**Background**

Coffee kiosks in stations and offices run long hours with few staff. A firm that builds glass-walled kiosks needs a six-axis collaborative robot arm with a cup gripper. It fetches a cup, holds it under the spout and sets it in a hatch. Staff reach in beside it to refill and clean.

**Goals**

- Reach 900 mm from the shoulder axis to the tool face; payload 6 kg at that face.
- Base and shoulder turn at 150°/s, the elbow at 180°/s and the three wrist axes at 225°/s. The elbow swings 150° each way, the others a full turn each way.
- Grip a cup 74 mm across where it is held, weighing up to 0.5 kg full, without crushing it.
- Limit force and speed through two independent channels, to the Category 3 structure of ISO 13849-1. Hold position when power fails.
- Supply two tool accessories at once with 24 V, 1.5 A each.

**Constraints**

- Volume: 500 a year.
- Mass with gripper: at most 32 kg, so that two fitters can lift it in.
- The foot is sunk in the counter, in a round space 240 mm across, cables and hoses aside. It stands on four M8 bolts and two 5 mm pins on a 148 mm circle.
- Tool face to ISO 9409-1-50-4-M6.
- The kiosk's control cabinet gives 48 V, 850 W at most, and a CAN line. Compressed air comes at 5 bar in 4 mm hose.
- Steam, splashes and daily wiping: IP54.
- This is a premium machine. Safe running and long service come before cost, but it must suit repeat building.
- The maker has a general machine shop with sheet metal, welding, finishing and assembly. It buys from foundries, moulders, extruders, forgers, printing bureaus, rubber converters, electronics assemblers and drive-component suppliers.

# The design

**What the stretched arm asks of the shoulder**

The worst static case is the arm level at full reach. The payload alone asks 6 kg × 9.81 × 0.9 m = 53 N m at the shoulder. With the links and gripper I estimate 139.7 N m, still to be tested. The elbow's share is about 54.5 N m, also an estimate. The payload at the tool face asks 6 × 9.81 × 0.121 = 7 N m of the wrist pitch axis. So the shoulder sets the design, and every gram beyond it counts.

**Links side by side**

The lengths are 411 mm from shoulder to elbow, 368 mm to the wrist and 121 mm to the tool face, 900 mm in all. With both links in one plane, they would meet as the elbow folds. I put the upper arm 150.5 mm beside the base axis, and the elbow brings the forearm back to 6 mm from that axis on the other side. The links pass each other, and the elbow gets its 150°. The forearm then swings out 121.5 mm to hold the wrist from one side, so that the last three axes still meet in a point.

**Two joint sizes, not one**

One joint size would be simpler to build. But a large reducer and motor weigh 2,799 g against 1,217 g for the small ones. Using them in the wrist adds 1.58 kg at the elbow and twice that at 0.78 m, about 31 N m more at a shoulder that has none to spare. The small reducer cannot serve the elbow either: its 39 N m average is below the 54.5 N m held there. So joints 1 to 3 are large and 4 to 6 small.

**Torque through a hollow joint**

Each joint is a hollow strain wave unit with its own crossed roller bearing, driven by a frameless motor. The middle stays free for wires. I take 70% efficiency.

- Base and shoulder: 1.4 N m × 160 × 0.7 = 157 N m, for a rating of 140. At 150°/s the rotor turns at 4,000 rpm of 5,100.
- Elbow: 0.8 × 160 × 0.7 = 90 N m, for 87; 4,800 rpm of 6,000.
- Wrist: 0.4 × 120 × 0.7 = 34 N m, for 32; 4,500 rpm of 6,000.

The elbow has a 13 mm motor stack instead of 26 mm. The longer stack and rotor weigh 347 g more, which is 1.4 N m at the shoulder. The large reducer's 110 mm flange already fills the 110.5 mm nose bore, so a larger one would need a larger and heavier housing.

Spring-applied brakes sit on the rotors. They hold 1.4 × 160 = 224 N m and 0.4 × 120 = 48 N m, above the rated loads and below the reducers' peaks of 229 and 54 N m.

Screw friction carries the torque. On the large output, eight M5 screws at about 9 kN each give 8 × 9,000 × 0.15 × 0.0285 = 308 N m. The seat's ten M4 give 10 × 5,000 × 0.15 × 0.051 = 382 N m. Dowels back up both faces.

**Feeling a person's arm**

Motor current is the cheap way to sense contact. But at 140 N m of output a 30% loss hides 140 / 0.7 − 140 = 60 N m, or 67 N at full reach. I put a torque sensor on each output instead: a 7075 disc with a hub, four slit spokes and a rim. The rim is also the spigot that enters the next link. Two bridges, two encoder readers and two controllers compare readings in each joint, and either side can stop it.

**Shells and links**

The housings, links and base are A356 castings, since cored, curved shells would waste most of a billet. The upper arm's waist is 86 mm outside and 74 mm inside, a section modulus of 28,200 mm³; the shoulder's 229 N m peak stresses it to 8 MPa. The forearm, 63 mm over 55 mm, sees 137 N m / 10,300 mm³ = 13 MPa.

The large housing is needed 1,500 times a year and the wrist housing 1,000 times, so both are gravity die cast round a sand core. The elbow housing, links and base come at 500 each and are sand cast. Castings carry 2.5 mm of stock at the machined bores.

At every link joint a spigot enters a collar. Eight radial countersunk screws sit 0.1 mm off their threads and pull the shoulder tight. Rolled aluminium bands hide them.

The caps are moulded in PC-ABS. Their seams slant at 20° and open the joint for service. Motor housings, encoder hubs and the tool flange are turned from 6061, rotor shafts from free-cutting steel. Carrier plates and fingers are laser cut from 5052.

**Wires inside, air outside**

Fourteen fine silicone wires pass from joint to joint through 19 and 14 mm tubes. The tubes turn with the outputs and keep the wires off the rotors. In the wrist a full turn is taken up over 144 mm, or 2,500° a metre. That is hard on the wires and needs an endurance test.

The two air hoses run outside through guides and ring clamps. They can be changed without opening a joint, but their loops stand out and need cleaning.

**Holding a cup**

A bought parallel gripper gives 65 N at 5 bar, against 5 N for a full cup. Each bent finger has three silicone pads. Open, the tips stand 88 mm apart, 7 mm clear of the cup on each side. Each jaw's 16 mm stroke ends when its middle pad has pressed the cup in by 1 mm. The stroke thus limits the crushing, and the grip that is left depends on the stiffness of cup and pads.

The gripper's screws enter from behind, and its body would cover the heads of the flange's M6 screws. Two thin plates solve this: one goes on the flange, the other on the gripper, and four M4 screws outside the body join them.

**Keeping steam out**

Lip seals close the six turning joints, O-rings the three fixed collars and foam gaskets the caps. The cap screws pass into the joints, and so far have only a nylon patch on the thread, which doesn't seal the hole. Each needs a nylon seal fused under its head, and the base cover, which has no gasket, a bead of flange sealant. Neither is in the model yet.

**Building and opening it**

1. Reducer, rotor and motor are joined on the bench and pushed into the housing from the nose. Uneven dowel spacing allows one position only.
2. The lip seal and torque sensor follow from the nose; brake, cable tube, encoders and drive board go in from the cap's side.
3. The arm is built upward from the base. Each length of wiring is passed or plugged as its link goes on, and the collar's screws and bands follow at once.
4. The caps close it when the wiring is in; gripper and hoses come last.

For service, four screws free a cap and expose the drive board.

**Check against the brief**

- Reach: met, 411 + 368 + 121 = 900 mm.
- Payload: to be tested. At the tool face the estimate is 139.7 of 140 N m, which leaves no reserve. Lifting uses the peak rating. A 6 kg load held at the cup's place, 171 mm further out, adds 10 N m and exceeds the continuous rating. To gain a reserve, the parts beyond the shoulder must get lighter, or its reducer and housing a size larger.
- Speeds: met for each axis on its own by its motor's speed range. At full torque and speed, base and shoulder would each take 140 N m × 2.62 rad/s / 0.7 = 524 W, together more than the supply gives, so the controller must slow such moves.
- Travel: the joints allow it, but the installed arm misses it at two axes. With the gripper on, the wrist pitch axis cannot make its full turn. The fingertips reach 323 mm from it, and the elbow housing's nose is 310 mm away on the same line. In the drawn pose they can also strike the cap above the base, so this axis's limit must follow the arm's pose. The counter also stops the shoulder's full turn, since the arm cannot point straight down. There are no hard stops, so the controller must limit both. With a counter below and a gripper this long I see no cheap cure, so I ask the buyer: is less than a full turn enough at these two axes?
- Cup: the size is met, 88 mm open for a 74 mm cup; grip and crushing are to be tested with the kiosk's cups.
- Two channels: laid out in every joint; the Category 3 structure and the performance level have still to be proved and tested.
- Holding without power: met, 224 and 48 N m against rated loads of 140 and 32.
- Tool supply: missed for steady use. The board gives 3 A only as a peak, by estimate for under a minute when warm; 1.5 A in total is the steady figure to test. Before release the board needs a 24 V converter rated for 3 A continuously, with a heat block against the tool flange; how warm the two then run has to be worked out. The model doesn't have this converter or its heat block yet.
- Mass: met, 28.2 kg of 32 by estimate.
- Counter space: met. The foot is 170 mm across, and the cable socket reaches 94 mm from the axis, within 120.
- Mounting and tool faces: met. The foot has four 9 mm holes for the M8 bolts and two 5 mm pin holes on a 148 mm circle. The tool face has four M6 threads on 50 mm, a 63 mm pilot, a 31.5 mm bore and a 6 mm pin hole.
- Power: met only if the controller limits the moves. With every supply line at its full current the arm would take (15 + 1.9 + 0.8 + 0.05) A × 48 V = 852 W, just over the limit.
- CAN: met, one pair runs from the inlet through all six drive boards.
- Air: met, 5 bar through 4 mm hose.
- IP54: to be tested. The weak spots are the cap screws and the base cover. Both seals must be added first. Each screw's head leaves its seal a rim (5.5 − 3.4) / 2 = 1.05 mm wide round the hole. The cover's sealant would have a seat (132 − 114) / 2 = 9 mm wide.
- Service life: not shown. The hours of reducers and bearings and the fatigue of the sensors' spokes have to be worked out from the kiosk's daily cycle.
- Volume: the processes suit 500 a year, but the shop's hours for machining and assembly are still to be worked out.
- Cost: not costed. Six torque sensors and doubled electronics are the price of the contact sensing.

design.py (build123d, millimetres) builds the pieces and their assembly, and ends with product, the parts list, where each made piece names the folder of its shop programs. Its other words: bodies: what moves as one, the first standing still; joins: how the copies of a body hold; joints: a tree, each at 0 in the pose drawn; couples: gears, screws, belts and cables; order: each copy with the way it comes from, and how far; show: about six seconds of the product at work; stands: false if it is held, hung or bolted down; mounted: what a wall, door or bench holds; yearly: how many are made in a year; spec: the ratings, loads, sizes and flows of such a product; drives: what moves each axis; tools: tool points with their payload; unit: two parts of one bought reducer or screw; harnesses: wires and cables with their ends, holds and runs, cut to length. Part 1 of 3:

FILE: design.py
"""Six-axis collaborative arm, 900 mm reach and 6 kg payload, with the cup gripper of a coffee kiosk.

Every joint has the same frame: z runs along its axis from the housing's nose (z = 0) toward the cap, x points to its side port.
"""
import math
from collections import defaultdict
from functools import cache

from build123d import *


# Axes
SHOULDER_HEIGHT, UPPER_ARM, FOREARM, WRIST = 135, 411, 368, 121
POSE = (0, 31, -116, -6, -12, 0)  # J1 to J6, from the arm pointing straight up
TRAVEL = (360, 360, 150, 360, 360, 360)  # each way
SPEED = (150, 150, 180, 225, 225, 225)  # degrees a second
RATIO = (160, 160, 160, 120, 120, 120)
# Rated and peak, as the drives limit them
TORQUE = ((140, 229), (140, 229), (87, 137), (32, 54), (32, 54), (32, 54))
REDUCER_LIMITS = {(25, 160): (140, 229), (17, 120): (39, 54)}  # N m on average and at peak, by size and ratio


class Large:
    """Joints 1 and 2."""
    name = motor_name = "Large"
    nose, belly, belly_z, seam_z = 116, 125, 100, 116
    mouth, port_x, port_z, band = 117, 63, 72, 15
    cap_h = 59
    posts = ((20, 26, 37), (-20, 36, 17))  # under the cap's screws: x, +-y, length
    wall, ledge = 6, 14
    spigot, rim, radial_m, radial_screw = 104, 88, 5, 12
    gear, gear_od, gear_flange, gear_pcd, gear_m, gear_body, gear_depth, gear_top = 25, 110, 9, 102, 4, 90, 27.5, 21
    out_d, out_pcd, out_m, out_screw, in_d, in_pcd, in_m, in_end, gear_shaft, gear_bore = 76, 57, 5, 16, 42, 35.5, 3, 33.5, 35, 29
    stator, stack, winding, stator_rim, stator_bore, rotor_bore, overhang = 85, 26, 5.5, 2.2, 63, 51, 2
    journal, bearing, bearing_w, ball, lip_bore, shaft_bore = 45, 58, 7, 3.5, 52, 42
    brake, brake_pcd, window, tube, tube_bore = 80, 72, 20, 22, 19
    tube_journal, tube_bearing_w, tube_ball, ring_bore = 30, 7, 3.5, 26
    hub, beam = 70, 4
    gear_grip, seat_pin, seat_pin_l, seat_pin_depth, out_pin = 11, 4, 20, 7, 6
    board, board_hole, board_flats, standoff, grip_x, boot_h = 90, 20, 18, 12, 47.5, 20
    # Power along the axis, the bus through the port, motor, brake, encoder, torque sensor, thermistor, signals along the axis, and the second encoder
    sockets = {"J1": (-6, 20), "J2": (26, 0), "J3": (-21, 0), "J4": (-8, 36), "J5": (0, -36), "J6": (-4, -18), "J7": (-20, 21), "J8": (6, 20), "J9": (3, 35)}
    motor_torque, motor_constant, motor_rpm, motor_grams = 1.4, 0.11, 5100, (510, 77, 212)  # the torque lasts in the shut joint; grams of the wound stack, the end turns and the rotor
    motor_amps, brake_torque, brake_watts = 11.4, 1.4, 8


class Medium(Large):
    """Joint 3: a large joint round a shorter motor. Only motor, motor housing, rotor shaft, cable tube and posts are its own."""
    motor_name = "Medium"
    posts = tuple((x, y, length + Large.stack // 2) for x, y, length in Large.posts)  # they end under the same cap
    stack = Large.stack // 2
    motor_torque, motor_constant, motor_rpm, motor_grams, motor_amps = 0.8, 0.09, 6000, (255, 77, 120), 8.6


class Small:
    """Joints 4 to 6."""
    name = motor_name = "Small"
    nose, belly, belly_z, seam_z = 87, 99, 85, 91
    mouth, port_x, port_z, band = 88, 50, 58, 13
    cap_h, crown, crown_shift, crown_r = 59, 68, 8, 13
    posts = ((13, 22, 25), (-18, 27, 15))  # under the cap's screws: x, +-y, length
    wall, ledge = 5, 12
    spigot, rim, radial_m, radial_screw = 76, 62, 4, 10
    gear, gear_od, gear_flange, gear_pcd, gear_m, gear_body, gear_depth, gear_top = 17, 80, 7, 74, 3, 64, 28.5, 20
    out_d, out_pcd, out_m, out_screw, in_d, in_pcd, in_m, in_end, gear_shaft, gear_bore = 54, 40, 3, 14, 32, 22, 2.5, 35.5, 24, 17.5
    stator, stack, winding, stator_rim, stator_bore, rotor_bore, overhang = 60, 14, 4.5, 1.8, 43, 33, 1
    journal, bearing, bearing_w, ball, lip_bore, shaft_bore = 30, 37, 4, 2, 32.5, 27
    brake, brake_pcd, window, tube, tube_bore = 58, 51, 14, 16, 14
    tube_journal, tube_bearing_w, tube_ball, ring_bore = 20, 4, 2, 18
    hub, beam = 49, 3
    gear_grip, seat_pin, seat_pin_l, seat_pin_depth, out_pin = 6, 3, 16, 4, 4
    board, board_hole, board_flats, standoff, grip_x, boot_h = 68, 16, 14.5, 9, 36, 18
    # As on the large board, and the keypad
    sockets = {"J1": (-6.5, 15.5), "J2": (16.5, 0), "J3": (-20, 0), "J4": (-9, 26), "J5": (0, -26), "J6": (-1, -13.5), "J7": (-16.5, 19), "J8": (4.5, 15.5), "J9": (1, 25.5), "J10": (21, -21)}
    motor_torque, motor_constant, motor_rpm, motor_grams = 0.4, 0.09, 6000, (148, 32, 62)
    motor_amps, brake_torque, brake_watts = 4.2, 0.4, 5


# Housings, bands and caps
SLANT = 20  # of the caps' seams
ELBOW_PORT_X = 69  # the elbow housing has a small barrel and a large port
GAP, BAND_T, BAND_SLIT = 0.5, 1.5, 0.8
GASKET_T, GASKET_GAP, GASKET_W, LIGHT_RING_T = 3, 2, 3.3, 2  # the foam is squeezed by a third
KEYPAD_CAP_RIM = GASKET_GAP + LIGHT_RING_T
CAP_WALL, BEAD_H, BEAD_STEP, WELL, WELL_FLOOR, BOSS, CAP_DRAFT = 2.5, 6, 0.8, 6.4, 2, 9.6, 1
RIBS, RIB_T, RIB_W, RIB_REACH, RIB_PLAY, RIB_DRAFT = 16, 1.2, 5.5, 3, 0.25, 0.55  # they pilot a cap in its housing, and keep knocks off its posts
GATE = (2.2, 1.2)  # its width and height, low on the bead, where it is trimmed flush
# The large cap. Each row is an oval that lies parallel to the seam: its height, its back and its port side along the seam, and half its width.
DOME_CORNER, DOME_CROWN, DOME_FULLNESS = (Large.cap_h, -40, 56, 48), (Large.cap_h, -4, 40, 22), 3  # the flank rises from the bead toward the corner, and rounds off into the crown
FACETS, FACET_FULLNESS = ((1, -66, 74, 72), (13, -80, 78, 51), (62, -45, 60, 47)), 5  # foot, corner and top of the waist that scoops a facet out of each flank
KEYPAD, KEYPAD_HOLE = 44, 10
PANEL, PANEL_T, PANEL_CORNER = ((-35, 0), (38, 0), (27, 43), (-14, 43)), 0.6, 8  # on each flank of the keypad's cap: corners along and above the seam
LEAD_IN, FIT, SPIGOT_FIT, BOND = 0.5, 0.04, 0.07, 0.05  # chamfer, and the play of a pilot, a spigot (H7/f7) and a bonded seat
EDGE_BREAK = 0.3  # where a hand meets a cut edge
RADIAL_ANGLES, BAND_ANGLES, RADIAL_DEPTH, SUNK = [22.5 + 45 * k for k in range(8)], (90, 270), 12, 0.3
DRAW = 0.1  # a collar's countersinks lie so much deeper than the spigot's threads, and their cones pull its shoulder tight
CLOCK_PIN, CLOCK_PIN_L, CLOCK_ANGLE, CLOCK_SLOT = 4, 8, 180, 5  # a pin in each collar finds a slot in the spigot's tip
PIN_GRIP = 0.02  # the holes that keep the collars' and the carrier plates' pins (m6) are reamed so much under size
SEAL_CORD, SEAL_GAP = 1.8, 1.5  # the O-rings of the three fixed joints
LIP_SEAL_W, LIP_SEAL_SEAT, LIP_SEAL_GRIP = 4, 5.5, 0.2  # the seals of the six turning joints
STOCK, CAST_FILLET = 2.5, 3  # left on the castings for machining, and their inside corners

# Drives
OUTPUT_Z, MOTOR_FLANGE, SLEEVE_WALL = 2, 5, 2
SLEEVE_RAMP = 25  # degrees, down into the waist of a small motor housing
GEAR_ANGLES = [15 + 30 * k for k in range(12)]
KEEP_ANGLES, KEEP_RELIEF = (105, 285), 2  # two short screws keep a drive together outside its housing
SEAT_ANGLES = [a for a in GEAR_ANGLES if a not in KEEP_ANGLES]
SEAT_PIN_ANGLES, OUT_PIN_ANGLES, PIN_ROOM, PIN_PRESS = (0, 120, 210), (45, 225), 0.5, 0.03  # dowels back up the screws against a joint's torque; the seat's are spaced unevenly, so a drive goes in one way only
PIN_PLAY = 0.15  # in the reducer's two faces, which their pilots centre; the screws grip over the peak torque, and the dowels stop a slip
ROTOR_ANGLES = SPOKE_ANGLES = (45, 135, 225, 315)
SHAFT_SKIRT, SHAFT_WEB, KEY_W, KEY_L, KEY_ANGLES = 3, 4, 5, 10.5, (90, 270)
SPRING_W, BEARING_LIP, LEAD_SLOT = 1, 1.5, 10
BRAKE_H, MAGNET_H, DISC_Z, DISC_T, BRAKE_ANGLES, BRAKE_GAP = 14, 7, 9.3, 2.9, (30, 150, 270), 0.5
CARRIER_T, CARRIER_ANGLES, CARRIER_PIN_ANGLES, CARRIER_PIN, CARRIER_PIN_L = 4, (40, 140, 220, 320), (60, 300), 2.5, 6
GRIP_HOLE, EYE_SLIT, BOOT_BORE, GROMMET_WALL = 10, 6.5, 6, 2  # both grommets are narrower than the bus in its braid
RING_TOP, RING_H, RING_HUB, READ_GAP, READER_H, READER_SEAT, READER_PITCH, READER_PEG = 2, 5, 4, 0.8, 5, 4, 12, (2, -4)  # a peg's diameter and y
READER_ANGLES = {"J5": 270, "J9": 90}  # a reader for each of a joint's two controllers, by its socket
HUB_COLLAR, HUB_SEAT, TUBE_SCREW_Z, TUBE_THREAD = 1.5, 15, -4.5, 6
TUBE_KEY, TUBE_KEY_HOLE, CONE_TIP = 2.2, 1, 0.75  # the countersink in the tube's wall that the set screw's cone point sits in
HEAT_BLOCK, HEAT_BLOCK_X, HEAT_SCREWS, GAP_PAD_T = (10, 38, 10), -31.5, (-9, 9), 1.5  # under the large drives' transistors
SLIT, TUBE_SEAT, PILOT_H = 4.4, 8, 2
FOIL_T, FOIL_ARM, FOIL_LEAD_R, GAUGE, GAUGE_ANGLE = 0.3, 7, 23, 3, 25  # a gauge's tab lies so far round a window's end from the beam's waist
BOARD_T, SPACER, FLANGE_SPACER, NOTCH, BOARD_THREAD = 1.6, 3, 4, 6, 8
TORQUE_BOARD, TORQUE_BOARD_HOLE, TORQUE_BOARD_SCREWS = 47, 20, [(0, 18.5), (0, -18.5)]
TORQUE_SOCKET_R, TORQUE_SOCKETS, TORQUE_TIE = 17.5, {"J1": 315, "J2": 225}, (17, 4)  # the sockets to the drive and from the gauges, and the tie round the board's ring

# Base
FOOT, FOOT_T, FOOT_CHAMFER, BASE_CONE, BASE_PCD, BASE_BOLT_HOLE, BASE_SPOT, BASE_PIN = 170, 13, 1, 130, 148, 9, 17, 5
BASE_ROOM, COVER, COVER_T, COVER_RECESS, COVER_PCD, COVER_THREAD = 114, 132, 1.5, 3.5, 123, 7
PAD_W, PAD_Y, PAD_TOP, INLET_Z, INLET_SCREWS, INLET_THREAD, INLET_PITCH = 48, 70, 45, 30, 30, 10, 4  # Han 3 A bulkhead housing
INLET_INSERT, INLET_HOLE, INLET_RELIEF, INLET_RELIEF_PITCH, INLET_DEPTH = 21, 22, 4, 19, 22  # its square insert, and the square cut-out with drilled corners

# Upper arm and forearm
WAIST, WAIST_L, ARM_WALL = 86, 50, 6
ARM_L = UPPER_ARM - 2 * (Large.port_x + Large.band)
WRIST_OFFSET = Small.port_z + Small.port_x + Small.band + GAP
FOREARM_END = FOREARM - Small.port_z - Small.port_x - Small.band  # from the elbow housing's nose to the wrist's band
FOREARM_D, FOREARM_WALL, FOREARM_ANGLE, FOREARM_BENDS, FOREARM_FLARES = 63, 4, 38, (129, 100), (115, 80)
TIE_BAR, TIE_BAR_DRAFT, ARM_BARS, FOREARM_BAR = 5, 2, (-75, 75), 40  # a bar is cast across the bore near each end, and the bus is tied to it

# Tool flange: ISO 9409-1-50-4-M6
FLANGE_L = WRIST - Small.port_z
FLANGE_D, FLANGE_TAPER, PILOT, PILOT_L, CENTRE_BORE, CENTRE_DEPTH, TOOL_PCD, TOOL_PIN = 73, (16, 35), 63, 6.5, 31.5, 6, 50, 6
FLANGE_BLENDS = (10, 25)  # at the two ends of its taper
SOCKET_ANGLES, SOCKET_Z, SOCKET_R, SOCKET_SPOT = (135, 225), -28, 35, 18
FLANGE_ROOM, FLANGE_FLARE, FLANGE_FLOOR, FLANGE_BOARD, FLANGE_BOARD_PCD, TOOL_THREAD, TOOL_PIN_DEPTH = 60, (-15.5, -13.5), -48, 57, 48, 12, 7
FLANGE_PLUG_R, FLANGE_PLUG_ANGLES = 14, (45, 270)
FLANGE_BUS_R, FLANGE_BUS_ANGLE, FLANGE_TIE_R, TIE_HOLE, TIE_PITCH = 19, 157.5, -1.5, 3, 6.5  # the bus is tied to the board between two holes
PEG_R, PEG_HOLE, PEG_PITCH = 15.3, 1.7, 2.5  # for the two pegs of the bus's right-angle Nano-Fit socket

# Gripper
TOOL_PLATE_T, GRIPPER_PLATE_T, PLATE_SCREWS, GRIPPER_SCREWS = 10, 8, [(x, y) for x in (-7, 7) for y in (-24, 24)], [(-18, 0), (18, 0)]
GRIPPER, RAIL, JAW, JAW_X, JAW_STROKE, JAW_SCREWS, AIR_PORTS = (52, 36, 68), (86, 18, 8), (10, 12, 25), 30, 16, (8, 19), (32, 54)
FINGER_T, FINGER_H, FINGER_ANGLE, TIP_ANGLE, FINGER_TIP, FINGER_BEND, FINGER_CORNER = 5, 24, 40, 25, 22, 8, 3  # open, the tips stand 88 apart
FINGER_PAD = (16, 20, 2)
CUP, CUP_AT, CUP_SQUEEZE = 74, 75, 1  # the cup where it is gripped, and how far each pad presses it in at the end of the stroke

# Hose guides and ring clamps
GUIDE, GUIDE_WALL, GUIDE_LIFT, GUIDE_BORE, GUIDE_CHANNEL, GUIDE_CORNER = (16, 18, 10), 2.5, 10, 10.8, 6.4, 3
HOSE_SLEEVE = (8, 11, 12)  # bore, outside, length
BASE_GUIDE_R, BASE_GUIDE_ANGLE, BASE_GUIDE_Z, BASE_GUIDE_SPOT, BASE_GUIDE_THREAD = 75, 292.5, 10.5, 22, 6.5  # the first guide stands on the base's foot, under the counter
SADDLE = Large.mouth / 2 - math.sqrt(Large.mouth ** 2 - GUIDE[0] ** 2) / 2  # the depth of a guide's saddle
CLAMP_W, CLAMP_T, CLAMP_SLIT, CLAMP_LUG, HOSE_WAY, ARM_CLAMP_AT, FOREARM_CLAMP_AT = 11, 8, 2, 9, (11, 7.5), -11, 146

# Threads: pitch, clearance hole, socket head's diameter, key
METRIC = {2: (0.4, 2.4, 3.8, 1.5), 2.5: (0.45, 2.9, 4.5, 2), 3: (0.5, 3.4, 5.5, 2.5), 4: (0.7, 4.5, 7, 3), 5: (0.8, 5.5, 8.5, 4), 6: (1, 6.6, 10, 5)}
COUNTERBORE, HEAD_ROOM = {3: 6, 4: 8, 5: 9.5, 6: 11}, {4: 4.5, 5: 5.5, 6: 6.5}

for s in (Large, Medium, Small):  # sizes that follow, and the stations along a joint
    s.collar, s.collar_l = s.mouth - 2 * BAND_T, s.band + GAP - SEAL_GAP
    s.band_z, s.sensor_z = -GAP - s.band / 2, -s.band + GAP
    s.radial_z, s.clock_z = round(-s.band + 1.12 * s.radial_m + 0.9, 1), s.sensor_z + CLOCK_SLOT / 2
    s.seal_track, s.seal_seat = s.gear_od - 6, s.gear_od + 2
    s.nose_bore, s.sleeve = s.gear_od + 0.5, s.gear_body + 2 * SLEEVE_WALL
    s.gear_z = OUTPUT_Z + s.gear_top
    s.seat_z, s.input_z = s.gear_z + MOTOR_FLANGE, s.gear_z + s.in_end
    s.stack_z = s.input_z + 1.5 + s.overhang
    s.bearing_z = s.stack_z + s.stack + s.winding + 1.5
    s.brake_z = s.bearing_z + s.bearing_w + SPRING_W + BEARING_LIP
    s.carrier_z, s.carrier_pcd = s.brake_z + BRAKE_H + BRAKE_GAP, (s.sleeve + s.brake) / 2
    s.encoder_z = s.carrier_z + CARRIER_T
    s.board_z = s.encoder_z + s.standoff
    s.hub_z = s.brake_z - HUB_COLLAR
    s.tube_l = TUBE_SEAT + s.hub_z + HUB_SEAT
    s.out_head_z = OUTPUT_Z + 1.4 * s.out_m - s.out_screw
    s.gauge_z = (s.sensor_z + OUTPUT_Z - 1) / 2  # the beams' neutral plane
    s.cap_pilot = s.belly - 2 * s.wall + 2
    s.cap_pilot_z = round(s.seam_z - s.cap_pilot / 2 * math.tan(math.radians(SLANT)) - RIB_REACH - 2)
    s.lead_r = (s.stator + s.stator_bore) / 4
    s.columns = [(x, side * y, length) for x, y, length in s.posts for side in (1, -1)]

UP, DOWN = (Align.CENTER, Align.CENTER, Align.MIN), (Align.CENTER, Align.CENTER, Align.MAX)
FLIP = Rot(180, 0, 0)


def sin(degrees):
    return math.sin(math.radians(degrees))


def cos(degrees):
    return math.cos(math.radians(degrees))


def tan(degrees):
    return math.tan(math.radians(degrees))


def polar(r, angle):
    return r * cos(angle), r * sin(angle)


def bolt_circle(d, angles):
    return [polar(d / 2, a) for a in angles]


def chamfered(corners):
    """An outline of (r, z) points; a corner (r, z, c) is broken by c."""
    points = []
    for k, (r, z, *c) in enumerate(corners):
        for other in (corners[k - 1], corners[(k + 1) % len(corners)]) if c else ():
            share = c[0] / math.dist((r, z), other[:2])
            points.append((r + (other[0] - r) * share, z + (other[1] - z) * share))
        points += [] if c else [(r, z)]
    return points


def half_section(corners):
    """The face that a round piece is revolved from."""
    return Face(Wire.make_polygon([(r, 0, z) for r, z in chamfered(corners)]))


def ring_section(bore, outside, z0, z1):
    return half_section([(bore / 2, z0), (outside / 2, z0), (outside / 2, z1), (bore / 2, z1)])


def hoop(points):
    return Wire([Edge.make_spline(points, periodic=True, parameters=list(range(len(points) + 1)))])


def radial(angle, r, z):
    """A place on a round face, with its z pointing outward."""
    return Rot(0, 0, angle) * Pos(r, 0, z) * Rot(0, 90, 0)


def seam(s):
    return Plane((0, 0, s.seam_z), x_dir=(cos(SLANT), 0, sin(SLANT)), z_dir=(-sin(SLANT), 0, cos(SLANT)))


def port_x(s, mate):
    return s.port_x if mate.mouth == s.mouth else ELBOW_PORT_X


def port(s, mate):
    """Where the nose of a joint of size mate stands in front of the port of a housing of size s."""
    return Pos(port_x(s, mate) + mate.band + GAP, 0, s.port_z) * Rot(0, 90, 0)


def port_depth(s, mate):
    """From that nose to the floor of the port's bore."""
    return mate.band + GAP + (s.port_x - s.gear_od / 2 - 3 if mate is s else 1)


def collar_holes(s):
    """Countersunk holes round a collar, the threads for its band, and the hole for its pin."""
    head = 1.12 * s.radial_m + SUNK
    with BuildPart() as holes:
        with Locations(*[radial(a, s.collar / 2, s.radial_z - DRAW) for a in RADIAL_ANGLES]):
            Cone(0, head, head, align=DOWN)
            Cylinder(METRIC[s.radial_m][1] / 2, 7, align=DOWN)
        with Locations(*[radial(a, s.collar / 2, s.band_z) for a in BAND_ANGLES]):
            Cylinder(1.5, 14)
        with Locations(radial(CLOCK_ANGLE, s.collar / 2, s.clock_z)):
            Cylinder((CLOCK_PIN - PIN_GRIP) / 2, 7, align=DOWN)
    return holes.part


def clock_slot(s):
    """The slot across a spigot's tip."""
    with BuildPart() as slot:
        with Locations(Rot(0, 0, CLOCK_ANGLE) * Pos((s.spigot + s.rim) / 4, 0, s.sensor_z)):
            Box((s.spigot - s.rim) / 2 + 2, CLOCK_PIN + FIT, CLOCK_SLOT, align=UP)
    return slot.part


# ---------------------------------------------------------------- castings

def barrel_r(s, z):
    return s.belly / 2 - (s.belly - s.nose) / 2 * (1 - z / s.belly_z) ** 2


def barrel_section(s, wall, z0, z1):
    """The swollen barrel between two heights, less a wall."""
    middle = (z0 + z1) / 2
    r0, r1 = barrel_r(s, z0) - wall, barrel_r(s, z1) - wall
    bulge = 2 * (barrel_r(s, middle) - wall) - (r0 + r1) / 2
    side = Edge.make_bezier((-r0, 0, z0), (-bulge, 0, middle), (-r1, 0, z1))
    return Face(Wire([side, *Wire.make_polygon([(-r1, 0, z1), (0, 0, z1), (0, 0, z0), (-r0, 0, z0)], close=False).edges()]))


@cache
def neck(s, mate):
    """The blend from the port's round mouth into the barrel."""
    def on_barrel(r, angle, sunk=0.0):
        y, z = r * sin(angle), s.port_z + r * cos(angle)
        share = 1 - sunk / barrel_r(s, z)
        return Vector(share * math.sqrt(barrel_r(s, z) ** 2 - y * y), share * y, z)

    rails = []
    for a in range(0, 360, 10):
        along = s.port_z - 2 if cos(a) < 0 else s.mouth / 2 + 4
        foot = 1 / math.hypot(cos(a) / along, sin(a) / (barrel_r(s, s.port_z) - 0.6))
        lip = Vector(port_x(s, mate), mate.mouth / 2 * sin(a), s.port_z + mate.mouth / 2 * cos(a))
        rails.append((lip, on_barrel(s.mouth / 2, a), on_barrel(foot, a, 0.3)))
    rows = [hoop([p * (1 - t) ** 2 + q * 2 * t * (1 - t) + r * t * t for p, q, r in rails]) for t in (0, 0.25, 0.5, 0.75, 1)]
    root = hoop([Vector(0, 0.8 * r.Y, s.port_z + 0.8 * (r.Z - s.port_z)) for _, _, r in rails])
    return Solid(Shell([Face(rows[0]), *Shell.make_loft(rows).faces(), *Shell.make_loft([rows[-1], root], True).faces(), Face(root)])).fix()


@cache
def housing_room(s, mate, prints=5, under_size=0):
    """What the sand core leaves hollow; it runs out of the three openings by prints."""
    ledge_z, way = s.seat_z + s.ledge, mate.spigot / 2 - STOCK
    throat, ledge_x = s.spigot / 2 - STOCK, s.gear_od / 2 + 3 + STOCK
    flare = [] if mate is s else [(ledge_x + 1, throat), (ELBOW_PORT_X - 4, way)]
    belly = barrel_section(s, s.wall + under_size, ledge_z, s.seam_z + s.belly / 2 * tan(SLANT) + prints)
    with BuildPart() as room:
        with BuildSketch(Plane.XZ.shift_origin((0, 0, s.port_z))):
            Polygon((0, 0), (0, throat), *flare, (port_x(s, mate) + mate.band + prints, way), (port_x(s, mate) + mate.band + prints, 0), align=None)
        revolve(axis=Axis((0, 0, s.port_z), (1, 0, 0)))
        Box(2 * ledge_x, 2 * s.belly, ledge_z, align=UP, mode=Mode.SUBTRACT)  # the ledge that the drive is screwed to
        revolve(belly.fillet_2d(CAST_FILLET, [belly.vertices().sort_by_distance((-s.belly, 0, 0))[0]]), Axis.Z)
        revolve(half_section([(0, -prints), (s.nose_bore / 2 - STOCK, -prints), (s.nose_bore / 2 - STOCK, s.seat_z - STOCK, CAST_FILLET),
                              (s.sleeve / 2 - STOCK, s.seat_z - STOCK), (s.sleeve / 2 - STOCK, ledge_z + 1), (0, ledge_z + 1)]), Axis.Z)
    return room.part


def seat_thread(s):
    """The depth of the seat screws' holes; the large ones go through the ledge."""
    return s.ledge + CAST_FILLET if s is Large else s.gear_grip + 3


def make_housing(s, mate):
    blend, room, holes, mouth = neck(s, mate), housing_room(s, mate), collar_holes(mate), port(s, mate)
    bore, depth = mate.spigot / 2, port_depth(s, mate)
    with BuildPart() as housing:
        revolve(barrel_section(s, 0, 0, s.seam_z + s.belly / 4), Axis.Z)
        add(blend)
        split(bisect_by=seam(s), keep=Keep.BOTTOM)
        with Locations(mouth * Pos(0, 0, -SEAL_GAP)):
            Cylinder(mate.collar / 2, mate.collar_l + 1, align=DOWN)
        add(room, mode=Mode.SUBTRACT)
        revolve(half_section([(0, 0), (s.seal_seat / 2 + LEAD_IN, 0), (s.seal_seat / 2, LEAD_IN), (s.seal_seat / 2, LIP_SEAL_SEAT), (0, LIP_SEAL_SEAT)]), Axis.Z, mode=Mode.SUBTRACT)  # the lip seal's seat
        revolve(half_section([(0, 0), (s.nose_bore / 2, 0), (s.nose_bore / 2, s.seat_z), (s.sleeve / 2, s.seat_z, LEAD_IN),
                              (s.sleeve / 2, s.seat_z + s.ledge + 1), (0, s.seat_z + s.ledge + 1)]), Axis.Z, mode=Mode.SUBTRACT)  # the drive's seat, H7
        revolve(mouth * half_section([(0, -SEAL_GAP), (bore + LEAD_IN, -SEAL_GAP), (bore, -SEAL_GAP - LEAD_IN), (bore, -depth), (0, -depth)]), mouth.z_axis, mode=Mode.SUBTRACT)
        with Locations(*[(x, y, s.seat_z) for x, y in bolt_circle(s.gear_pcd, SEAT_ANGLES)]):
            Cylinder(s.gear_m / 2, seat_thread(s), align=UP, mode=Mode.SUBTRACT)
        with Locations(*[(x, y, s.seat_z) for x, y in bolt_circle(s.gear_pcd, SEAT_PIN_ANGLES)]):
            Cylinder(s.seat_pin / 2 + 0.01, s.seat_pin_depth + PIN_ROOM, align=UP, mode=Mode.SUBTRACT)
        with Locations(*[(x, y, s.seat_z) for x, y in bolt_circle(s.gear_pcd, KEEP_ANGLES)]):  # room for the keeper screws' tips
            Cylinder(METRIC[s.gear_m][1] / 2, KEEP_RELIEF, align=UP, mode=Mode.SUBTRACT)
        with Locations((0, 0, s.cap_pilot_z)):  # the cap's pilot
            Cylinder(s.cap_pilot / 2, s.belly, align=UP, mode=Mode.SUBTRACT)
        add(mouth * holes, mode=Mode.SUBTRACT)
    return housing.part


def make_large_housing():
    return make_housing(Large, Large)


def make_elbow_housing():
    return make_housing(Small, Large)


def make_wrist_housing():
    return make_housing(Small, Small)


BASE_H = SHOULDER_HEIGHT - Large.port_z  # to the shoulder housing's nose
BOLT_SEAT = FOOT_T - 2
BASE_NECK = BASE_H - GAP - Large.band
CORNERS = (45, 135, 225, 315)
QUARTERS = (0, 90, 180, 270)
BASE_GUIDE_PLACE = Pos(*polar(BASE_GUIDE_R, BASE_GUIDE_ANGLE), BASE_GUIDE_Z) * Rot(0, 0, BASE_GUIDE_ANGLE - 90)


def base_pad():
    """The boss for the robot cable's socket as it is cast, with draft and stock."""
    lean, y = (PAD_TOP - FOOT_T + 1) * tan(2), PAD_Y + STOCK
    return Solid.make_loft([Wire.make_polygon([(-PAD_W / 2 - more, 0, z), (PAD_W / 2 + more, 0, z), (PAD_W / 2 + more, y - lean + more, z), (-PAD_W / 2 - more, y - lean + more, z)])
                            for z, more in ((FOOT_T - 1, lean), (PAD_TOP, 0))], True)


def base_outline():
    """Outside and inside, each from the foot to the collar."""
    s, top = Large, BASE_H - SEAL_GAP
    outside = [(FOOT / 2, 0, FOOT_CHAMFER), (FOOT / 2 - 0.5, FOOT_T, 2), (BASE_CONE / 2, FOOT_T, 3), (s.mouth / 2, BASE_NECK), (s.collar / 2, BASE_NECK), (s.collar / 2, top)]
    inside = [(COVER / 2 + 0.5, 0), (COVER / 2 + 0.5, COVER_RECESS), (BASE_ROOM / 2, COVER_RECESS), (s.spigot / 2 - STOCK, BASE_NECK - 1), (s.spigot / 2, BASE_NECK - 1), (s.spigot / 2, top, LEAD_IN)]
    return outside, inside


def inlet_cutout():
    """As it is milled, before its corners are drilled out."""
    return RectangleRounded(INLET_HOLE, INLET_HOLE, 4.2, mode=Mode.PRIVATE)


def make_base():  # sunk in the counter
    (outside, inside), pad, holes, cutout = base_outline(), base_pad(), collar_holes(Large), inlet_cutout()
    axis = [(0, BASE_H - SEAL_GAP), (0, 0)]
    with BuildPart() as base:
        revolve(half_section(outside + axis), Axis.Z)
        add(pad)
        with Locations((0, PAD_Y, FOOT_T + 1)):
            Box(2 * PAD_W, 10, PAD_TOP, align=(Align.CENTER, Align.MIN, Align.MIN), mode=Mode.SUBTRACT)
        revolve(half_section([corner[:2] for corner in inside] + axis), Axis.Z, mode=Mode.SUBTRACT)
        chamfer(base.edges().group_by(Axis.Z)[-1].sort_by(SortBy.RADIUS)[0], LEAD_IN)
        with Locations(*[(x, y, BOLT_SEAT) for x, y in bolt_circle(BASE_PCD, CORNERS)]):  # for four M8 bolts
            Cylinder(BASE_BOLT_HOLE / 2, FOOT_T, align=DOWN, mode=Mode.SUBTRACT)
            Cylinder(BASE_SPOT / 2, FOOT_T, align=UP, mode=Mode.SUBTRACT)
        with PolarLocations(BASE_PCD / 2, 2):  # for two 5 mm pins
            with Locations(FLIP, Pos(0, 0, FOOT_T)):
                CounterSinkHole(BASE_PIN / 2, BASE_PIN / 2 + LEAD_IN, FOOT_T / 2, counter_sink_angle=90)
        with Locations(*[Pos(p) * FLIP for p in bolt_circle(BASE_PCD, CORNERS)]):
            CounterSinkHole(BASE_BOLT_HOLE / 2, BASE_BOLT_HOLE / 2 + LEAD_IN, BOLT_SEAT, counter_sink_angle=90)
        with PolarLocations(COVER_PCD / 2, 4):
            Cylinder(1.5, COVER_RECESS + COVER_THREAD, align=UP, mode=Mode.SUBTRACT)
        with Locations(BASE_GUIDE_PLACE):
            Cylinder(BASE_GUIDE_SPOT / 2, FOOT_T, align=UP, mode=Mode.SUBTRACT)
            Cylinder(1.5, BASE_GUIDE_THREAD, align=DOWN, mode=Mode.SUBTRACT)
        with BuildSketch(radial(90, PAD_Y, INLET_Z)):
            add(cutout)
            with GridLocations(INLET_RELIEF_PITCH, INLET_RELIEF_PITCH, 2, 2):
                Circle(INLET_RELIEF / 2)
        extrude(amount=-INLET_DEPTH, mode=Mode.SUBTRACT)
        with Locations(radial(90, PAD_Y, INLET_Z)):
            with GridLocations(0, INLET_SCREWS, 1, 2):
                Cylinder(1.5, INLET_THREAD, align=DOWN, mode=Mode.SUBTRACT)
        add(Pos(0, 0, BASE_H) * holes, mode=Mode.SUBTRACT)
    return base.part


def make_base_cover():
    with BuildPart() as cover:
        with BuildSketch():
            Circle(COVER / 2)
            with PolarLocations(COVER_PCD / 2, 4):
                Circle(METRIC[3][1] / 2, mode=Mode.SUBTRACT)
        extrude(amount=COVER_T)
    return cover.part


def spigot_outline(s):
    """A link's end that enters a collar, from the seal ring's seat (z = 0) to its tip."""
    return [(s.gear_od / 2, 0), (s.gear_od / 2, -SEAL_GAP), ((s.spigot - SPIGOT_FIT) / 2, -SEAL_GAP), ((s.spigot - SPIGOT_FIT) / 2, s.sensor_z, LEAD_IN), (s.rim / 2, s.sensor_z)]


def upper_arm_section(inside=False):
    """Half of the waisted tube's length, or of its core's."""
    end, waist = ARM_L / 2, WAIST / 2 - ARM_WALL * inside
    top = (Large.mouth / 2 - ARM_WALL - 5, 0, end - 18) if inside else (Large.mouth / 2, 0, end)
    rest = [(Large.rim / 2, 0, end - 6), (Large.rim / 2, 0, end)] if inside else []
    flare = Edge.make_tangent_arc((waist, 0, WAIST_L / 2), (0, 0, 1), top)
    return Face(Wire([flare, *Wire.make_polygon([top, *rest, (0, 0, end), (0, 0, 0), (waist, 0, 0), (waist, 0, WAIST_L / 2)], close=False).edges()]))


def barred(room, places):
    """A link's hollow, less the tie bars, which are drafted from the core's parting and blend into the wall."""
    reach = Large.mouth / 2
    with BuildPart() as core:
        add(room)
        with Locations(*[place * Rot(side, 0, 0) for place in places for side in (90, -90)]):
            Cone(TIE_BAR / 2, TIE_BAR / 2 + reach * tan(TIE_BAR_DRAFT), reach, align=UP, mode=Mode.SUBTRACT)
        fillet([edge for face in core.faces().filter_by(lambda f: len(f.wires()) > 1) for wire in face.inner_wires() for edge in wire.edges()], CAST_FILLET)
    return core.part


def upper_arm_room():
    """Half of its length."""
    return barred(revolve(upper_arm_section(inside=True), Axis.Z), [Pos(0, 0, ARM_BARS[1])])


def make_upper_arm():
    s, end, slot, room = Large, Pos(0, 0, ARM_L / 2 - GAP) * FLIP, clock_slot(Large), upper_arm_room()
    with BuildPart() as arm:
        revolve(upper_arm_section(), Axis.Z)
        add(room, mode=Mode.SUBTRACT)
        split(bisect_by=Plane(end), keep=Keep.TOP)
        revolve(end * half_section([*spigot_outline(s), (s.rim / 2, 0)]), Axis.Z)
        with Locations(*[end * radial(a, s.spigot / 2, s.radial_z) for a in RADIAL_ANGLES]):
            Hole(s.radial_m / 2, RADIAL_DEPTH)
        add(end * slot, mode=Mode.SUBTRACT)
        mirror(about=Plane.XY)
    return arm.part


FOREARM_STRAIGHT = (WRIST_OFFSET - sum(FOREARM_BENDS) * (1 - cos(FOREARM_ANGLE))) / sin(FOREARM_ANGLE)
FOREARM_RUN = sum(FOREARM_BENDS) * math.radians(FOREARM_ANGLE) + FOREARM_STRAIGHT
FOREARM_TIP = Pos(-WRIST_OFFSET, 0, GAP - FOREARM_END)


def forearm_station(run):
    """The plane across the forearm's centre line (a bend, a straight, a bend back), so far from its elbow end."""
    first, second = FOREARM_BENDS
    length = FOREARM_END - Small.band - GAP
    stretch = length / (sum(FOREARM_BENDS) * sin(FOREARM_ANGLE) + FOREARM_STRAIGHT * cos(FOREARM_ANGLE))
    out = min(math.degrees(run / first), FOREARM_ANGLE)
    back = min(math.degrees((FOREARM_RUN - run) / second), FOREARM_ANGLE)
    straight = min(max(run - first * math.radians(FOREARM_ANGLE), 0), FOREARM_STRAIGHT)
    x = first * (1 - cos(out)) + straight * sin(FOREARM_ANGLE) + second * (cos(back) - cos(FOREARM_ANGLE))
    z = first * sin(out) + straight * cos(FOREARM_ANGLE) + second * (sin(FOREARM_ANGLE) - sin(back))
    lean = min(out, back)
    return Plane((-x, 0, -Small.band - GAP - z * stretch), x_dir=(cos(lean), 0, -sin(lean)), z_dir=(sin(lean), 0, cos(lean)))


def forearm_sections(inside=False, count=16):
    """Circles along the centre line, which flare toward both ends; the core follows the skin, and narrows again under collar and spigot."""
    runs = [FOREARM_RUN * k / count for k in range(count + 1)]
    flares = [max(1 - run / FOREARM_FLARES[0], 1 - (FOREARM_RUN - run) / FOREARM_FLARES[1], 0) ** 2 for run in runs]
    sizes = [FOREARM_D + (Small.mouth - FOREARM_D) * flare for flare in flares]
    if inside:
        sizes = [Small.spigot - 2 * STOCK, *[d - 2 * FOREARM_WALL for d in sizes[1:-1]], Small.rim]
    return [Face(Wire.make_circle(d / 2, forearm_station(run))) for d, run in zip(sizes, runs)]


FOREARM_BARS = [forearm_station(run).location for run in (FOREARM_BAR, FOREARM_RUN - FOREARM_BAR)]


def forearm_room():
    return barred(loft(forearm_sections(inside=True)), FOREARM_BARS)


def make_forearm():
    s, holes, slot, room = Small, collar_holes(Small), clock_slot(Small), forearm_room()
    with BuildPart() as arm:
        loft(forearm_sections())
        add(room, mode=Mode.SUBTRACT)
        revolve(half_section([(s.spigot / 2, -SEAL_GAP, LEAD_IN), (s.collar / 2, -SEAL_GAP), (s.collar / 2, -GAP - s.band), (s.spigot / 2, -GAP - s.band)]), Axis.Z)
        revolve(FOREARM_TIP * half_section([(s.gear_od / 2, -GAP), *spigot_outline(s)[1:], (s.rim / 2, -GAP)]), FOREARM_TIP.z_axis)
        revolve(FOREARM_TIP * ring_section(s.gear_od, s.belly, -SEAL_GAP, 0), FOREARM_TIP.z_axis, mode=Mode.SUBTRACT)  # the seal ring's seat
        add([holes, FOREARM_TIP * slot], mode=Mode.SUBTRACT)
        with Locations(*[FOREARM_TIP * radial(a, s.spigot / 2, s.radial_z) for a in RADIAL_ANGLES]):
            Hole(s.radial_m / 2, RADIAL_DEPTH)
    return arm.part


# ---------------------------------------------------------------- caps and bands

def oval(s, height, r, shift=None):
    """The barrel's slanted cut of radius r, so high above the seam, or moved along the seam by shift."""
    centre = seam(s).offset(height).shift_origin(seam(s).from_local_coords((height * tan(SLANT) if shift is None else shift, 0, height)))
    return Face(Wire([Edge.make_ellipse(r / cos(SLANT), r, centre)]))


def rim_r(s):
    return round(barrel_r(s, s.seam_z) - 0.4, 1)


def flank_r(s):
    """Where the flank starts on the bead."""
    return rim_r(s) - BEAD_STEP - 0.2


def cap_bead(s, rim):
    return [oval(s, rim, rim_r(s)), oval(s, BEAD_H, rim_r(s) - (BEAD_H - rim) * tan(CAP_DRAFT))]


def cap_flank(s, wall):
    """The two sections between which a small cap narrows from its bead to its crown, less a wall."""
    top = seam(s).offset(s.cap_h - max(wall, 0))
    crown = top.shift_origin(top.from_local_coords((s.crown_shift, 0, 0)))
    return [oval(s, BEAD_H, flank_r(s) - wall), Face(Wire.make_circle(s.crown / 2 - 0.7 * wall, crown))]


def inset(row, lower, narrower):
    height, back, front, half = row
    return height - lower, back + narrower, front - narrower, half - narrower


def barrel_row(height, r):
    """The row of the barrel's slanted cut."""
    return height, height * tan(SLANT) - r / cos(SLANT), height * tan(SLANT) + r / cos(SLANT), r


def row_section(height, back, front, half):
    return Face(hoop([seam(Large).from_local_coords(((front + back + (front - back) * cos(a)) / 2, half * sin(a), height)) for a in range(0, 360, 15)]))


def rounded_sections(rows, fullness, count=16):
    """Ovals from the first of three rows to the last, on a conic; the fuller it is, the nearer it comes to the corner between them."""
    steps = [(1 - cos(180 * k / count)) / 2 for k in range(count + 1)]
    blends = [((1 - t) ** 2, 2 * fullness * t * (1 - t), t * t) for t in steps]
    return [row_section(*(sum(share * size for share, size in zip(shares, sizes)) / sum(shares) for sizes in zip(*rows))) for shares in blends]


def large_dome(rim, wall):
    """The large cap's rounded body with its two facets, from the bead upward; with a wall, the room inside it, from the rim."""
    flank = rounded_sections((barrel_row(BEAD_H, flank_r(Large) - wall), inset(DOME_CORNER, wall, 0.75 * wall), inset(DOME_CROWN, wall, 0)), DOME_FULLNESS)
    waist = rounded_sections([inset(row, wall / 2, wall) for row in FACETS], FACET_FULLNESS)
    with BuildPart() as dome:
        loft(flank)
        if wall:
            loft([row_section(*barrel_row(rim, rim_r(Large) - BEAD_STEP - wall)), flank[0]], ruled=True)
        loft(waist, mode=Mode.INTERSECT)
    return dome.part


def small_dome(rim, wall):
    """The small caps' cone with its flat crown, likewise."""
    skirt = [oval(Small, rim, rim_r(Small) - BEAD_STEP - wall)] if wall else []
    sections = skirt + cap_flank(Small, wall)
    with BuildPart() as dome:
        loft(sections, ruled=True)
        fillet(dome.faces().filter_by(GeomType.PLANE).sort_by(Axis.Z)[-1].edges(), Small.crown_r - wall)
    return dome.part


@cache
def cap_body(s, rim, wall=0):
    """The cap as a solid from its rim upward; with a wall, the room inside it."""
    dome = (large_dome if s is Large else small_dome)(rim, wall)
    with BuildPart() as body:
        add(dome)
        if not wall:
            loft(cap_bead(s, rim), ruled=True)
    return body.part


def cap_panels(s):
    """The raised panels on the two flanks."""
    with BuildPart() as panels:
        loft(cap_flank(s, -PANEL_T), ruled=True)
        with BuildSketch(Plane(seam(s).origin, x_dir=seam(s).x_dir, z_dir=(0, -1, 0))) as outline:
            Polygon(*PANEL, align=None)
            fillet(outline.vertices().group_by(Axis.Y)[-1], PANEL_CORNER)
        extrude(amount=s.belly, both=True, mode=Mode.INTERSECT)
    return panels.part


def post_top(s, length):
    return s.board_z + BOARD_T + length


@cache
def cap_outside(s, rim, keypad):
    """The cap's outer shape with the wells of its four screws."""
    body = [cap_body(s, rim), cap_panels(s)] if keypad else cap_body(s, rim)
    with BuildPart() as outside:
        add(body)
        with Locations(*[(x, y, post_top(s, length) + WELL_FLOOR) for x, y, length in s.columns]):
            Cone(WELL / 2, WELL / 2 + 30 * tan(CAP_DRAFT), 30, align=UP, mode=Mode.SUBTRACT)
    return outside.part


@cache
def cap_ribs(s):
    """The ribs before they are trimmed to the cap's wall and to the housing's pilot."""
    inner, outer = s.cap_pilot / 2 - RIB_PLAY - RIB_W, rim_r(s)
    with BuildPart() as ribs:
        for angle in (360 * (k + 0.5) / RIBS for k in range(RIBS)):
            foot = Rot(0, 0, angle) * Pos((inner + outer) / 2, 0, s.seam_z + inner * cos(angle) * tan(SLANT) - 2 * RIB_REACH)
            for height in (0, 1.5 * s.cap_h):
                with BuildSketch(foot * Pos(0, 0, height)):
                    Rectangle(outer - inner + 2 * height * tan(RIB_DRAFT), RIB_T + 2 * height * tan(RIB_DRAFT))
            loft(ruled=True)
    return ribs.part


@cache
def cap_lugs(s, rim):
    """The ribs' ends, which stand out beyond the rim."""
    ribs, r = cap_ribs(s), s.cap_pilot / 2 - RIB_PLAY
    with BuildPart() as lugs:
        loft([oval(s, -RIB_REACH, r - LEAD_IN), oval(s, 1 - RIB_REACH, r), oval(s, rim, r + 0.1)], ruled=True)
        add(ribs, mode=Mode.INTERSECT)
    return lugs.part


@cache
def cap_inside(s, rim):
    """The room under the cap, round its ribs and four bosses, and their screw holes."""
    body, ribs = cap_body(s, rim, CAP_WALL), cap_ribs(s)
    with BuildPart() as inside:
        add(body)
        add(ribs, mode=Mode.SUBTRACT)
        with Locations(*[(x, y, post_top(s, length)) for x, y, length in s.columns]):
            Cone(BOSS / 2, BOSS / 2 + 30 * tan(CAP_DRAFT), 30, align=UP, mode=Mode.SUBTRACT)
            Cylinder(METRIC[3][1] / 2, WELL_FLOOR, align=UP)
    return inside.part


def keypad_place():
    return seam(Small).location * Pos(Small.crown_shift, 0, Small.cap_h)


def keypad_hole():  # for the keypad's lead
    return Solid.make_cone(KEYPAD_HOLE / 2 + 0.2, KEYPAD_HOLE / 2 - 0.2, 12, Plane(keypad_place().position).offset(-6))


def make_cap(s, rim=GASKET_GAP, keypad=False):
    outside, inside, lugs = cap_outside(s, rim, keypad), cap_inside(s, rim), cap_lugs(s, rim)
    with BuildPart() as cap:
        add(outside)
        add(inside, mode=Mode.SUBTRACT)
        add(lugs)
        if keypad:
            add(keypad_hole(), mode=Mode.SUBTRACT)
    return cap.part


def make_large_cap():
    return make_cap(Large)


def make_small_cap():
    return make_cap(Small)


def make_keypad_cap():
    return make_cap(Small, KEYPAD_CAP_RIM, keypad=True)


def make_seam_ring(s, thickness):
    with BuildPart() as ring:
        with BuildSketch():
            Ellipse(rim_r(s) / cos(SLANT), rim_r(s))
            Ellipse((rim_r(s) - GASKET_W) / cos(SLANT), rim_r(s) - GASKET_W, mode=Mode.SUBTRACT)
        extrude(amount=thickness)
    return ring.part


def make_cap_gasket(s):
    return make_seam_ring(s, GASKET_T)


def make_light_ring():
    return make_seam_ring(Small, LIGHT_RING_T)


def band_angle(s):
    return 180 - math.degrees(BAND_SLIT / (s.collar / 2))

def band_w(s):
    return s.band - 0.4


def make_band(s):
    """Half of the band that hides a collar's screws."""
    with BuildPart() as band:
        revolve(Rot(0, 0, -band_angle(s) / 2) * ring_section(s.collar, s.mouth, -band_w(s) / 2, band_w(s) / 2), Axis.Z, band_angle(s))
        with Locations(radial(0, s.mouth / 2, 0)):
            Hole(METRIC[3][1] / 2, 2 * BAND_T)
    return band.part


# ---------------------------------------------------------------- made parts of the drives

def motor_housing_outline(s):
    """Outside from the flange to the rim, the cup that pilots the brake, and inside from the cup's floor to the flange; z = 0 lies on the reducer."""
    rim, floor, wall = s.carrier_z - s.gear_z, s.brake_z - s.gear_z, s.bearing_z - s.gear_z
    shoulder, step = s.stack_z + s.stack - s.gear_z, s.gear_depth + 1
    sleeve, stator, relief = (s.sleeve - FIT) / 2, (s.stator + BOND) / 2, s.stator / 2 - s.stator_rim + 1
    outside = [(s.gear_od / 2, 0), (s.gear_od / 2, MOTOR_FLANGE, LEAD_IN), (sleeve, MOTOR_FLANGE), (sleeve, rim, LEAD_IN)]
    cup = [((s.brake + FIT) / 2, rim, LEAD_IN), ((s.brake + FIT) / 2, floor)]
    inside = [(s.lip_bore / 2, floor), (s.lip_bore / 2, floor - BEARING_LIP), (s.bearing / 2, floor - BEARING_LIP), (s.bearing / 2, wall, LEAD_IN), (relief, wall),
              (relief, shoulder), (stator, shoulder), (stator, step, LEAD_IN), (s.gear_body / 2, step), (s.gear_body / 2, 0, LEAD_IN)]
    return outside, cup, inside


def sleeve_waist(s):
    """From the bearing's wall toward the flange: the small sleeves are turned thin round the stator, to keep the wrist light."""
    sleeve, waist, start, end = (s.sleeve - FIT) / 2, s.stator / 2 + SLEEVE_WALL, s.bearing_z - s.gear_z - SLEEVE_WALL, s.gear_depth + SLEEVE_WALL
    return [(sleeve, start), (waist, start - (sleeve - waist) / tan(SLEEVE_RAMP)), (waist, end + sleeve - waist), (sleeve, end)] if s is Small else []


def lead_slot_r(s):
    """The middle of the round end of the slot that lets the motor's leads out."""
    return s.bearing / 2 + 1.5 + LEAD_SLOT / 2


def make_motor_housing(s):
    outside, cup, inside = motor_housing_outline(s)
    back, rim = s.brake_z - s.gear_z, s.carrier_z - s.gear_z
    with BuildPart() as housing:
        revolve(half_section(outside[:-1] + sleeve_waist(s)[::-1] + outside[-1:] + cup + inside), Axis.Z)
        with BuildSketch(Plane.XY.offset(back)):  # windows for the leads and the bus
            with PolarLocations(s.carrier_pcd / 2, 4):
                Rectangle(s.sleeve - s.brake, s.window)
        extrude(amount=rim - back, mode=Mode.SUBTRACT)
        with Locations(*[(x, y, rim) for x, y in bolt_circle(s.carrier_pcd, CARRIER_ANGLES)]):
            Hole(1.25, BOARD_THREAD + 1)
        with Locations(*[(x, y, rim) for x, y in bolt_circle(s.carrier_pcd, CARRIER_PIN_ANGLES)]):
            Hole((CARRIER_PIN - PIN_GRIP) / 2, CARRIER_PIN_L / 2 + 1)
        with Locations(*bolt_circle(s.gear_pcd, SEAT_ANGLES)):
            Cylinder(METRIC[s.gear_m][1] / 2, MOTOR_FLANGE, align=UP, mode=Mode.SUBTRACT)
        with Locations(*bolt_circle(s.gear_pcd, KEEP_ANGLES)):
            Cylinder(s.gear_m / 2, MOTOR_FLANGE, align=UP, mode=Mode.SUBTRACT)
        with Locations(*bolt_circle(s.gear_pcd, SEAT_PIN_ANGLES)):
            Cylinder((s.seat_pin - PIN_PRESS) / 2, MOTOR_FLANGE, align=UP, mode=Mode.SUBTRACT)
        with BuildSketch(Plane.XY.offset(back)):
            with Locations(*bolt_circle(s.brake_pcd, BRAKE_ANGLES)):
                Circle(1.5)
        extrude(amount=s.bearing_z - s.brake_z, mode=Mode.SUBTRACT)
        with BuildSketch(Plane.XY.offset(back)):
            SlotCenterPoint((-s.sleeve / 2, 0), (-lead_slot_r(s), 0), LEAD_SLOT)
        extrude(amount=s.bearing_z - s.brake_z - 1, mode=Mode.SUBTRACT)
    return housing.part


def rotor_shaft_outline(s):
    """Outside from the skirt to the back, and inside from the back to the skirt; z = 0 lies on the reducer's input."""
    rotor, bearing, back = s.stack_z - s.overhang - s.input_z, s.bearing_z - s.input_z, s.encoder_z - s.input_z
    skirt, seat, journal, tail = s.rotor_bore / 2 + 2, (s.rotor_bore - 0.03) / 2, (s.journal + 0.01) / 2, s.journal / 2 - 0.1
    outside = [(skirt, -SHAFT_SKIRT), (skirt, rotor), (seat, rotor), (seat, bearing, 0.3), (journal, bearing), (journal, bearing + s.bearing_w), (tail, bearing + s.bearing_w + 1), (tail, back, 0.3)]
    inside = [((s.shaft_bore + 0.02) / 2, back, 0.3), ((s.shaft_bore + 0.02) / 2, SHAFT_WEB), (s.gear_bore / 2, SHAFT_WEB), (s.gear_bore / 2, 0), (s.in_d / 2, 0), (s.in_d / 2, -SHAFT_SKIRT, LEAD_IN)]
    return outside, inside


def make_rotor_shaft(s):
    outside, inside = rotor_shaft_outline(s)
    with BuildPart() as shaft:
        revolve(half_section(outside + inside), Axis.Z)
        with Locations(*bolt_circle(s.in_pcd, ROTOR_ANGLES)):
            Cylinder((s.in_m + 0.2) / 2, SHAFT_WEB, align=UP, mode=Mode.SUBTRACT)
        with Locations(Pos(0, 0, s.encoder_z - s.input_z) * Rot(0, 0, KEY_ANGLES[0])):  # slots that drive the brake's disc
            Box(2 * s.journal, KEY_W, KEY_L, align=DOWN, mode=Mode.SUBTRACT)
    return shaft.part


def torque_sensor_outline(s):
    """The recess on the reducer's side, the outside from the seal's track to the outer face, and the bore back from there."""
    top, web = OUTPUT_Z + PILOT_H, OUTPUT_Z - 1
    pilot, hub, well, spigot, seat = s.gear_shaft / 2 + 3 - FIT / 2, s.hub / 2 - 0.5, s.gear_body / 2 + 1, (s.spigot - SPIGOT_FIT) / 2, (s.tube + BOND) / 2
    recess = [(pilot, top, 0.3), (pilot, OUTPUT_Z), (hub, OUTPUT_Z), (hub, web), (well, web), (well, top)]
    outside = [(s.seal_track / 2, top, 0.8), (s.seal_track / 2, web), (s.gear_od / 2, web), (s.gear_od / 2, -SEAL_GAP), (spigot, -SEAL_GAP), (spigot, s.sensor_z, LEAD_IN)]
    inside = [(s.tube_bore / 2, s.sensor_z, 1.5), (s.tube_bore / 2, -TUBE_SEAT), (seat, -TUBE_SEAT), (seat, web, LEAD_IN), (s.gear_shaft / 2 + 1, web), (s.gear_shaft / 2 + 1, top)]
    return recess, outside, inside


def sensor_window(s):
    """A window between two spokes: radius of its middle, width, and half the angle between the middles of its round ends."""
    r, width = (s.rim + s.hub) / 4, (s.rim - s.hub) / 2
    return r, width, 45 - math.degrees(math.asin((SLIT / 2 + s.beam + width / 2) / r))


def make_torque_sensor(s):  # hub, four slit spokes and a rim that is the next link's spigot
    recess, outside, inside = torque_sensor_outline(s)
    r, width, half = sensor_window(s)
    arc, slot = Edge.make_circle(r, start_angle=90 - half, end_angle=90 + half), clock_slot(s)
    with BuildPart() as sensor:
        revolve(half_section(recess + outside + inside), Axis.Z)
        with BuildSketch():
            with PolarLocations(0, 4):
                SlotArc(arc, width)
            with PolarLocations(r, 4, SPOKE_ANGLES[0]):
                SlotOverall(width, SLIT)
        extrude(amount=2 * s.band, both=True, mode=Mode.SUBTRACT)
        with Locations(*[(x, y, s.out_head_z) for x, y in bolt_circle(s.out_pcd, RADIAL_ANGLES)]):
            Hole(METRIC[s.out_m][1] / 2)
            Cylinder(COUNTERBORE[s.out_m] / 2, s.band, align=DOWN, mode=Mode.SUBTRACT)
        with Locations(*[(x, y, OUTPUT_Z) for x, y in bolt_circle(s.out_pcd, OUT_PIN_ANGLES)]):
            Cylinder((s.out_pin - PIN_PRESS) / 2, s.out_pin + PIN_ROOM, align=DOWN, mode=Mode.SUBTRACT)
        with Locations(*[(x, y, s.sensor_z) for x, y in TORQUE_BOARD_SCREWS]):
            Cylinder(1.25, BOARD_THREAD, align=UP, mode=Mode.SUBTRACT)
        with Locations(*[radial(a, s.rim / 2 - 1, s.radial_z) for a in RADIAL_ANGLES]):
            Cylinder(s.radial_m / 2, RADIAL_DEPTH, align=UP, mode=Mode.SUBTRACT)
        with Locations(radial(0, s.tube / 2 + TUBE_THREAD, TUBE_SCREW_Z)):  # the cable tube's set screw, and the way to it through the rim
            Cylinder(1.5, TUBE_THREAD + 1, align=DOWN, mode=Mode.SUBTRACT)
            Cylinder(METRIC[3][1] / 2, s.spigot / 2, align=UP, mode=Mode.SUBTRACT)
        add(slot, mode=Mode.SUBTRACT)
    return sensor.part


def tube_key(s):
    return radial(0, s.tube / 2, TUBE_SEAT + TUBE_SCREW_Z)


def make_cable_tube(s):  # turns with the output, and shields the wires from the rotor
    with BuildPart() as tube:
        revolve(half_section([(s.tube_bore / 2, 0), (s.tube / 2, 0, LEAD_IN), (s.tube / 2, s.tube_l, LEAD_IN), (s.tube_bore / 2, s.tube_l)]), Axis.Z)
        with Locations(tube_key(s)):
            CounterSinkHole(TUBE_KEY_HOLE / 2, TUBE_KEY / 2, s.tube / 4, counter_sink_angle=90)
    return tube.part


def encoder_hub_outline(s):
    """Outside from the mouth to the collar, and inside from the collar to the mouth; z = 0 lies on the collar's end."""
    top, shoulder, bearing = s.board_z - 3.5 - s.hub_z, s.encoder_z + RING_TOP - RING_H - s.hub_z, HUB_COLLAR + s.tube_bearing_w
    ring, body, journal, seat = (s.ring_bore - 0.02) / 2, s.tube_journal / 2 - 0.1, (s.tube_journal + 0.01) / 2, (s.tube + BOND) / 2
    outside = [(ring, top, LEAD_IN), (ring, shoulder), (body, shoulder), (body, bearing + 1), (journal, bearing), (journal, HUB_COLLAR), (journal + 0.7, HUB_COLLAR), (journal + 0.7, 0)]
    inside = [(seat, 0, LEAD_IN), (seat, HUB_SEAT), (s.tube_bore / 2, HUB_SEAT), (s.tube_bore / 2, top, 1)]
    return outside, inside


def make_encoder_hub(s):  # on the cable tube's end: the output's encoder ring and the bearing that centres it share one turned piece
    outside, inside = encoder_hub_outline(s)
    with BuildPart() as hub:
        revolve(half_section(outside + inside), Axis.Z)
    return hub.part


def reader_place(s, angle):
    return Rot(0, 0, angle + 90) * Pos(0, -s.journal / 2 - 7)


def reader_holes(s, y=0):
    return [tuple((reader_place(s, angle) * Pos(side * READER_PITCH / 2, y)).position)[:2] for angle in READER_ANGLES.values() for side in (-1, 1)]


def carrier_pin_holes(s):
    """Places and reamed size, for the motor housing's two pins and for each reader's two pegs."""
    return {"pins": (bolt_circle(s.carrier_pcd, CARRIER_PIN_ANGLES), CARRIER_PIN + 0.02), "pegs": (reader_holes(s, READER_PEG[1]), READER_PEG[0] + 0.02)}


def heat_screws(s):
    return [(HEAT_BLOCK_X, y) for y in HEAT_SCREWS if s is not Small]


def carrier_outline(s):
    with BuildSketch() as outline:
        Circle(s.sleeve / 2)
        with Locations(*[c[:2] for c in s.columns if c[0] < 0]):
            Circle(5 if s is Small else 7)
        SlotCenterPoint((s.grip_x - 8, 0), (s.grip_x, 0), GRIP_HOLE + 4.5)  # the eye that holds the bus
        Circle(s.journal / 2 + 4, mode=Mode.SUBTRACT)
        with Locations((s.grip_x, 0)):
            Circle(GRIP_HOLE / 2, mode=Mode.SUBTRACT)
            Rectangle(EYE_SLIT, s.sleeve / 2, align=(Align.CENTER, Align.MIN), mode=Mode.SUBTRACT)  # the bus slips in and out along the casting's wall
        with PolarLocations(s.brake / 2 + s.window / 2, 2, 90, 180):  # ways for the brake's and the motor's leads
            RectangleRounded(s.window, s.window, 4, mode=Mode.SUBTRACT)
        with Locations(*bolt_circle(s.brake_pcd, BRAKE_ANGLES)):  # room for the heads of the brake's screws
            Circle(COUNTERBORE[3] / 2 + 0.25, mode=Mode.SUBTRACT)
    return outline.sketch


def make_carrier_plate(s):  # pinned to the motor housing; carries the encoders' readers, the drive board and the cap's posts
    outline = carrier_outline(s)
    with BuildPart() as plate:
        extrude(outline, CARRIER_T)
        with Locations(*[c[:2] for c in s.columns]):
            Hole(1.5)
        with Locations(*reader_holes(s)):
            Hole(1)
        for places, d in carrier_pin_holes(s).values():
            with Locations(*places):
                Hole(d / 2)
        with Locations(*bolt_circle(s.carrier_pcd, CARRIER_ANGLES)):
            Hole(METRIC[2.5][1] / 2)
        for x, y in heat_screws(s):
            with Locations(Pos(x, y) * FLIP):
                CounterSinkHole(METRIC[3][1] / 2, 1.12 * 3, counter_sink_angle=90)
    return plate.part


def make_heat_block():  # leads the transistors' heat to the carrier plate, and so to the casting
    with BuildPart() as block:
        Box(*HEAT_BLOCK, align=UP)
        with Locations(*[(0, y) for y in HEAT_SCREWS]):
            Hole(1.5)
    return block.part


def make_gap_pad():  # the transistors squeeze it by a third
    with BuildPart() as pad:
        with BuildSketch():
            RectangleRounded(*HEAT_BLOCK[:2], 1)
        extrude(amount=GAP_PAD_T)
    return pad.part


def keyed_hole(s):
    """The hole in a drive board's middle; its two flats keep the grommet from turning."""
    with BuildSketch() as hole:
        Circle(s.board_hole / 2)
        Rectangle(s.board_flats, s.board_hole, mode=Mode.INTERSECT)
        fillet(hole.vertices(), 2)
    return hole.sketch


def make_drive_board(s):
    hole = keyed_hole(s)
    with BuildPart() as board:
        with BuildSketch():
            Circle(s.board / 2)
            with Locations(*[c[:2] for c in s.columns]):
                Circle(4.5)
                Circle(1.6, mode=Mode.SUBTRACT)
            with PolarLocations(s.board / 2 + 2.5, 4):  # ways for the leads
                Circle(NOTCH, mode=Mode.SUBTRACT)
            add(hole, mode=Mode.SUBTRACT)
        extrude(amount=BOARD_T)
    return board.part
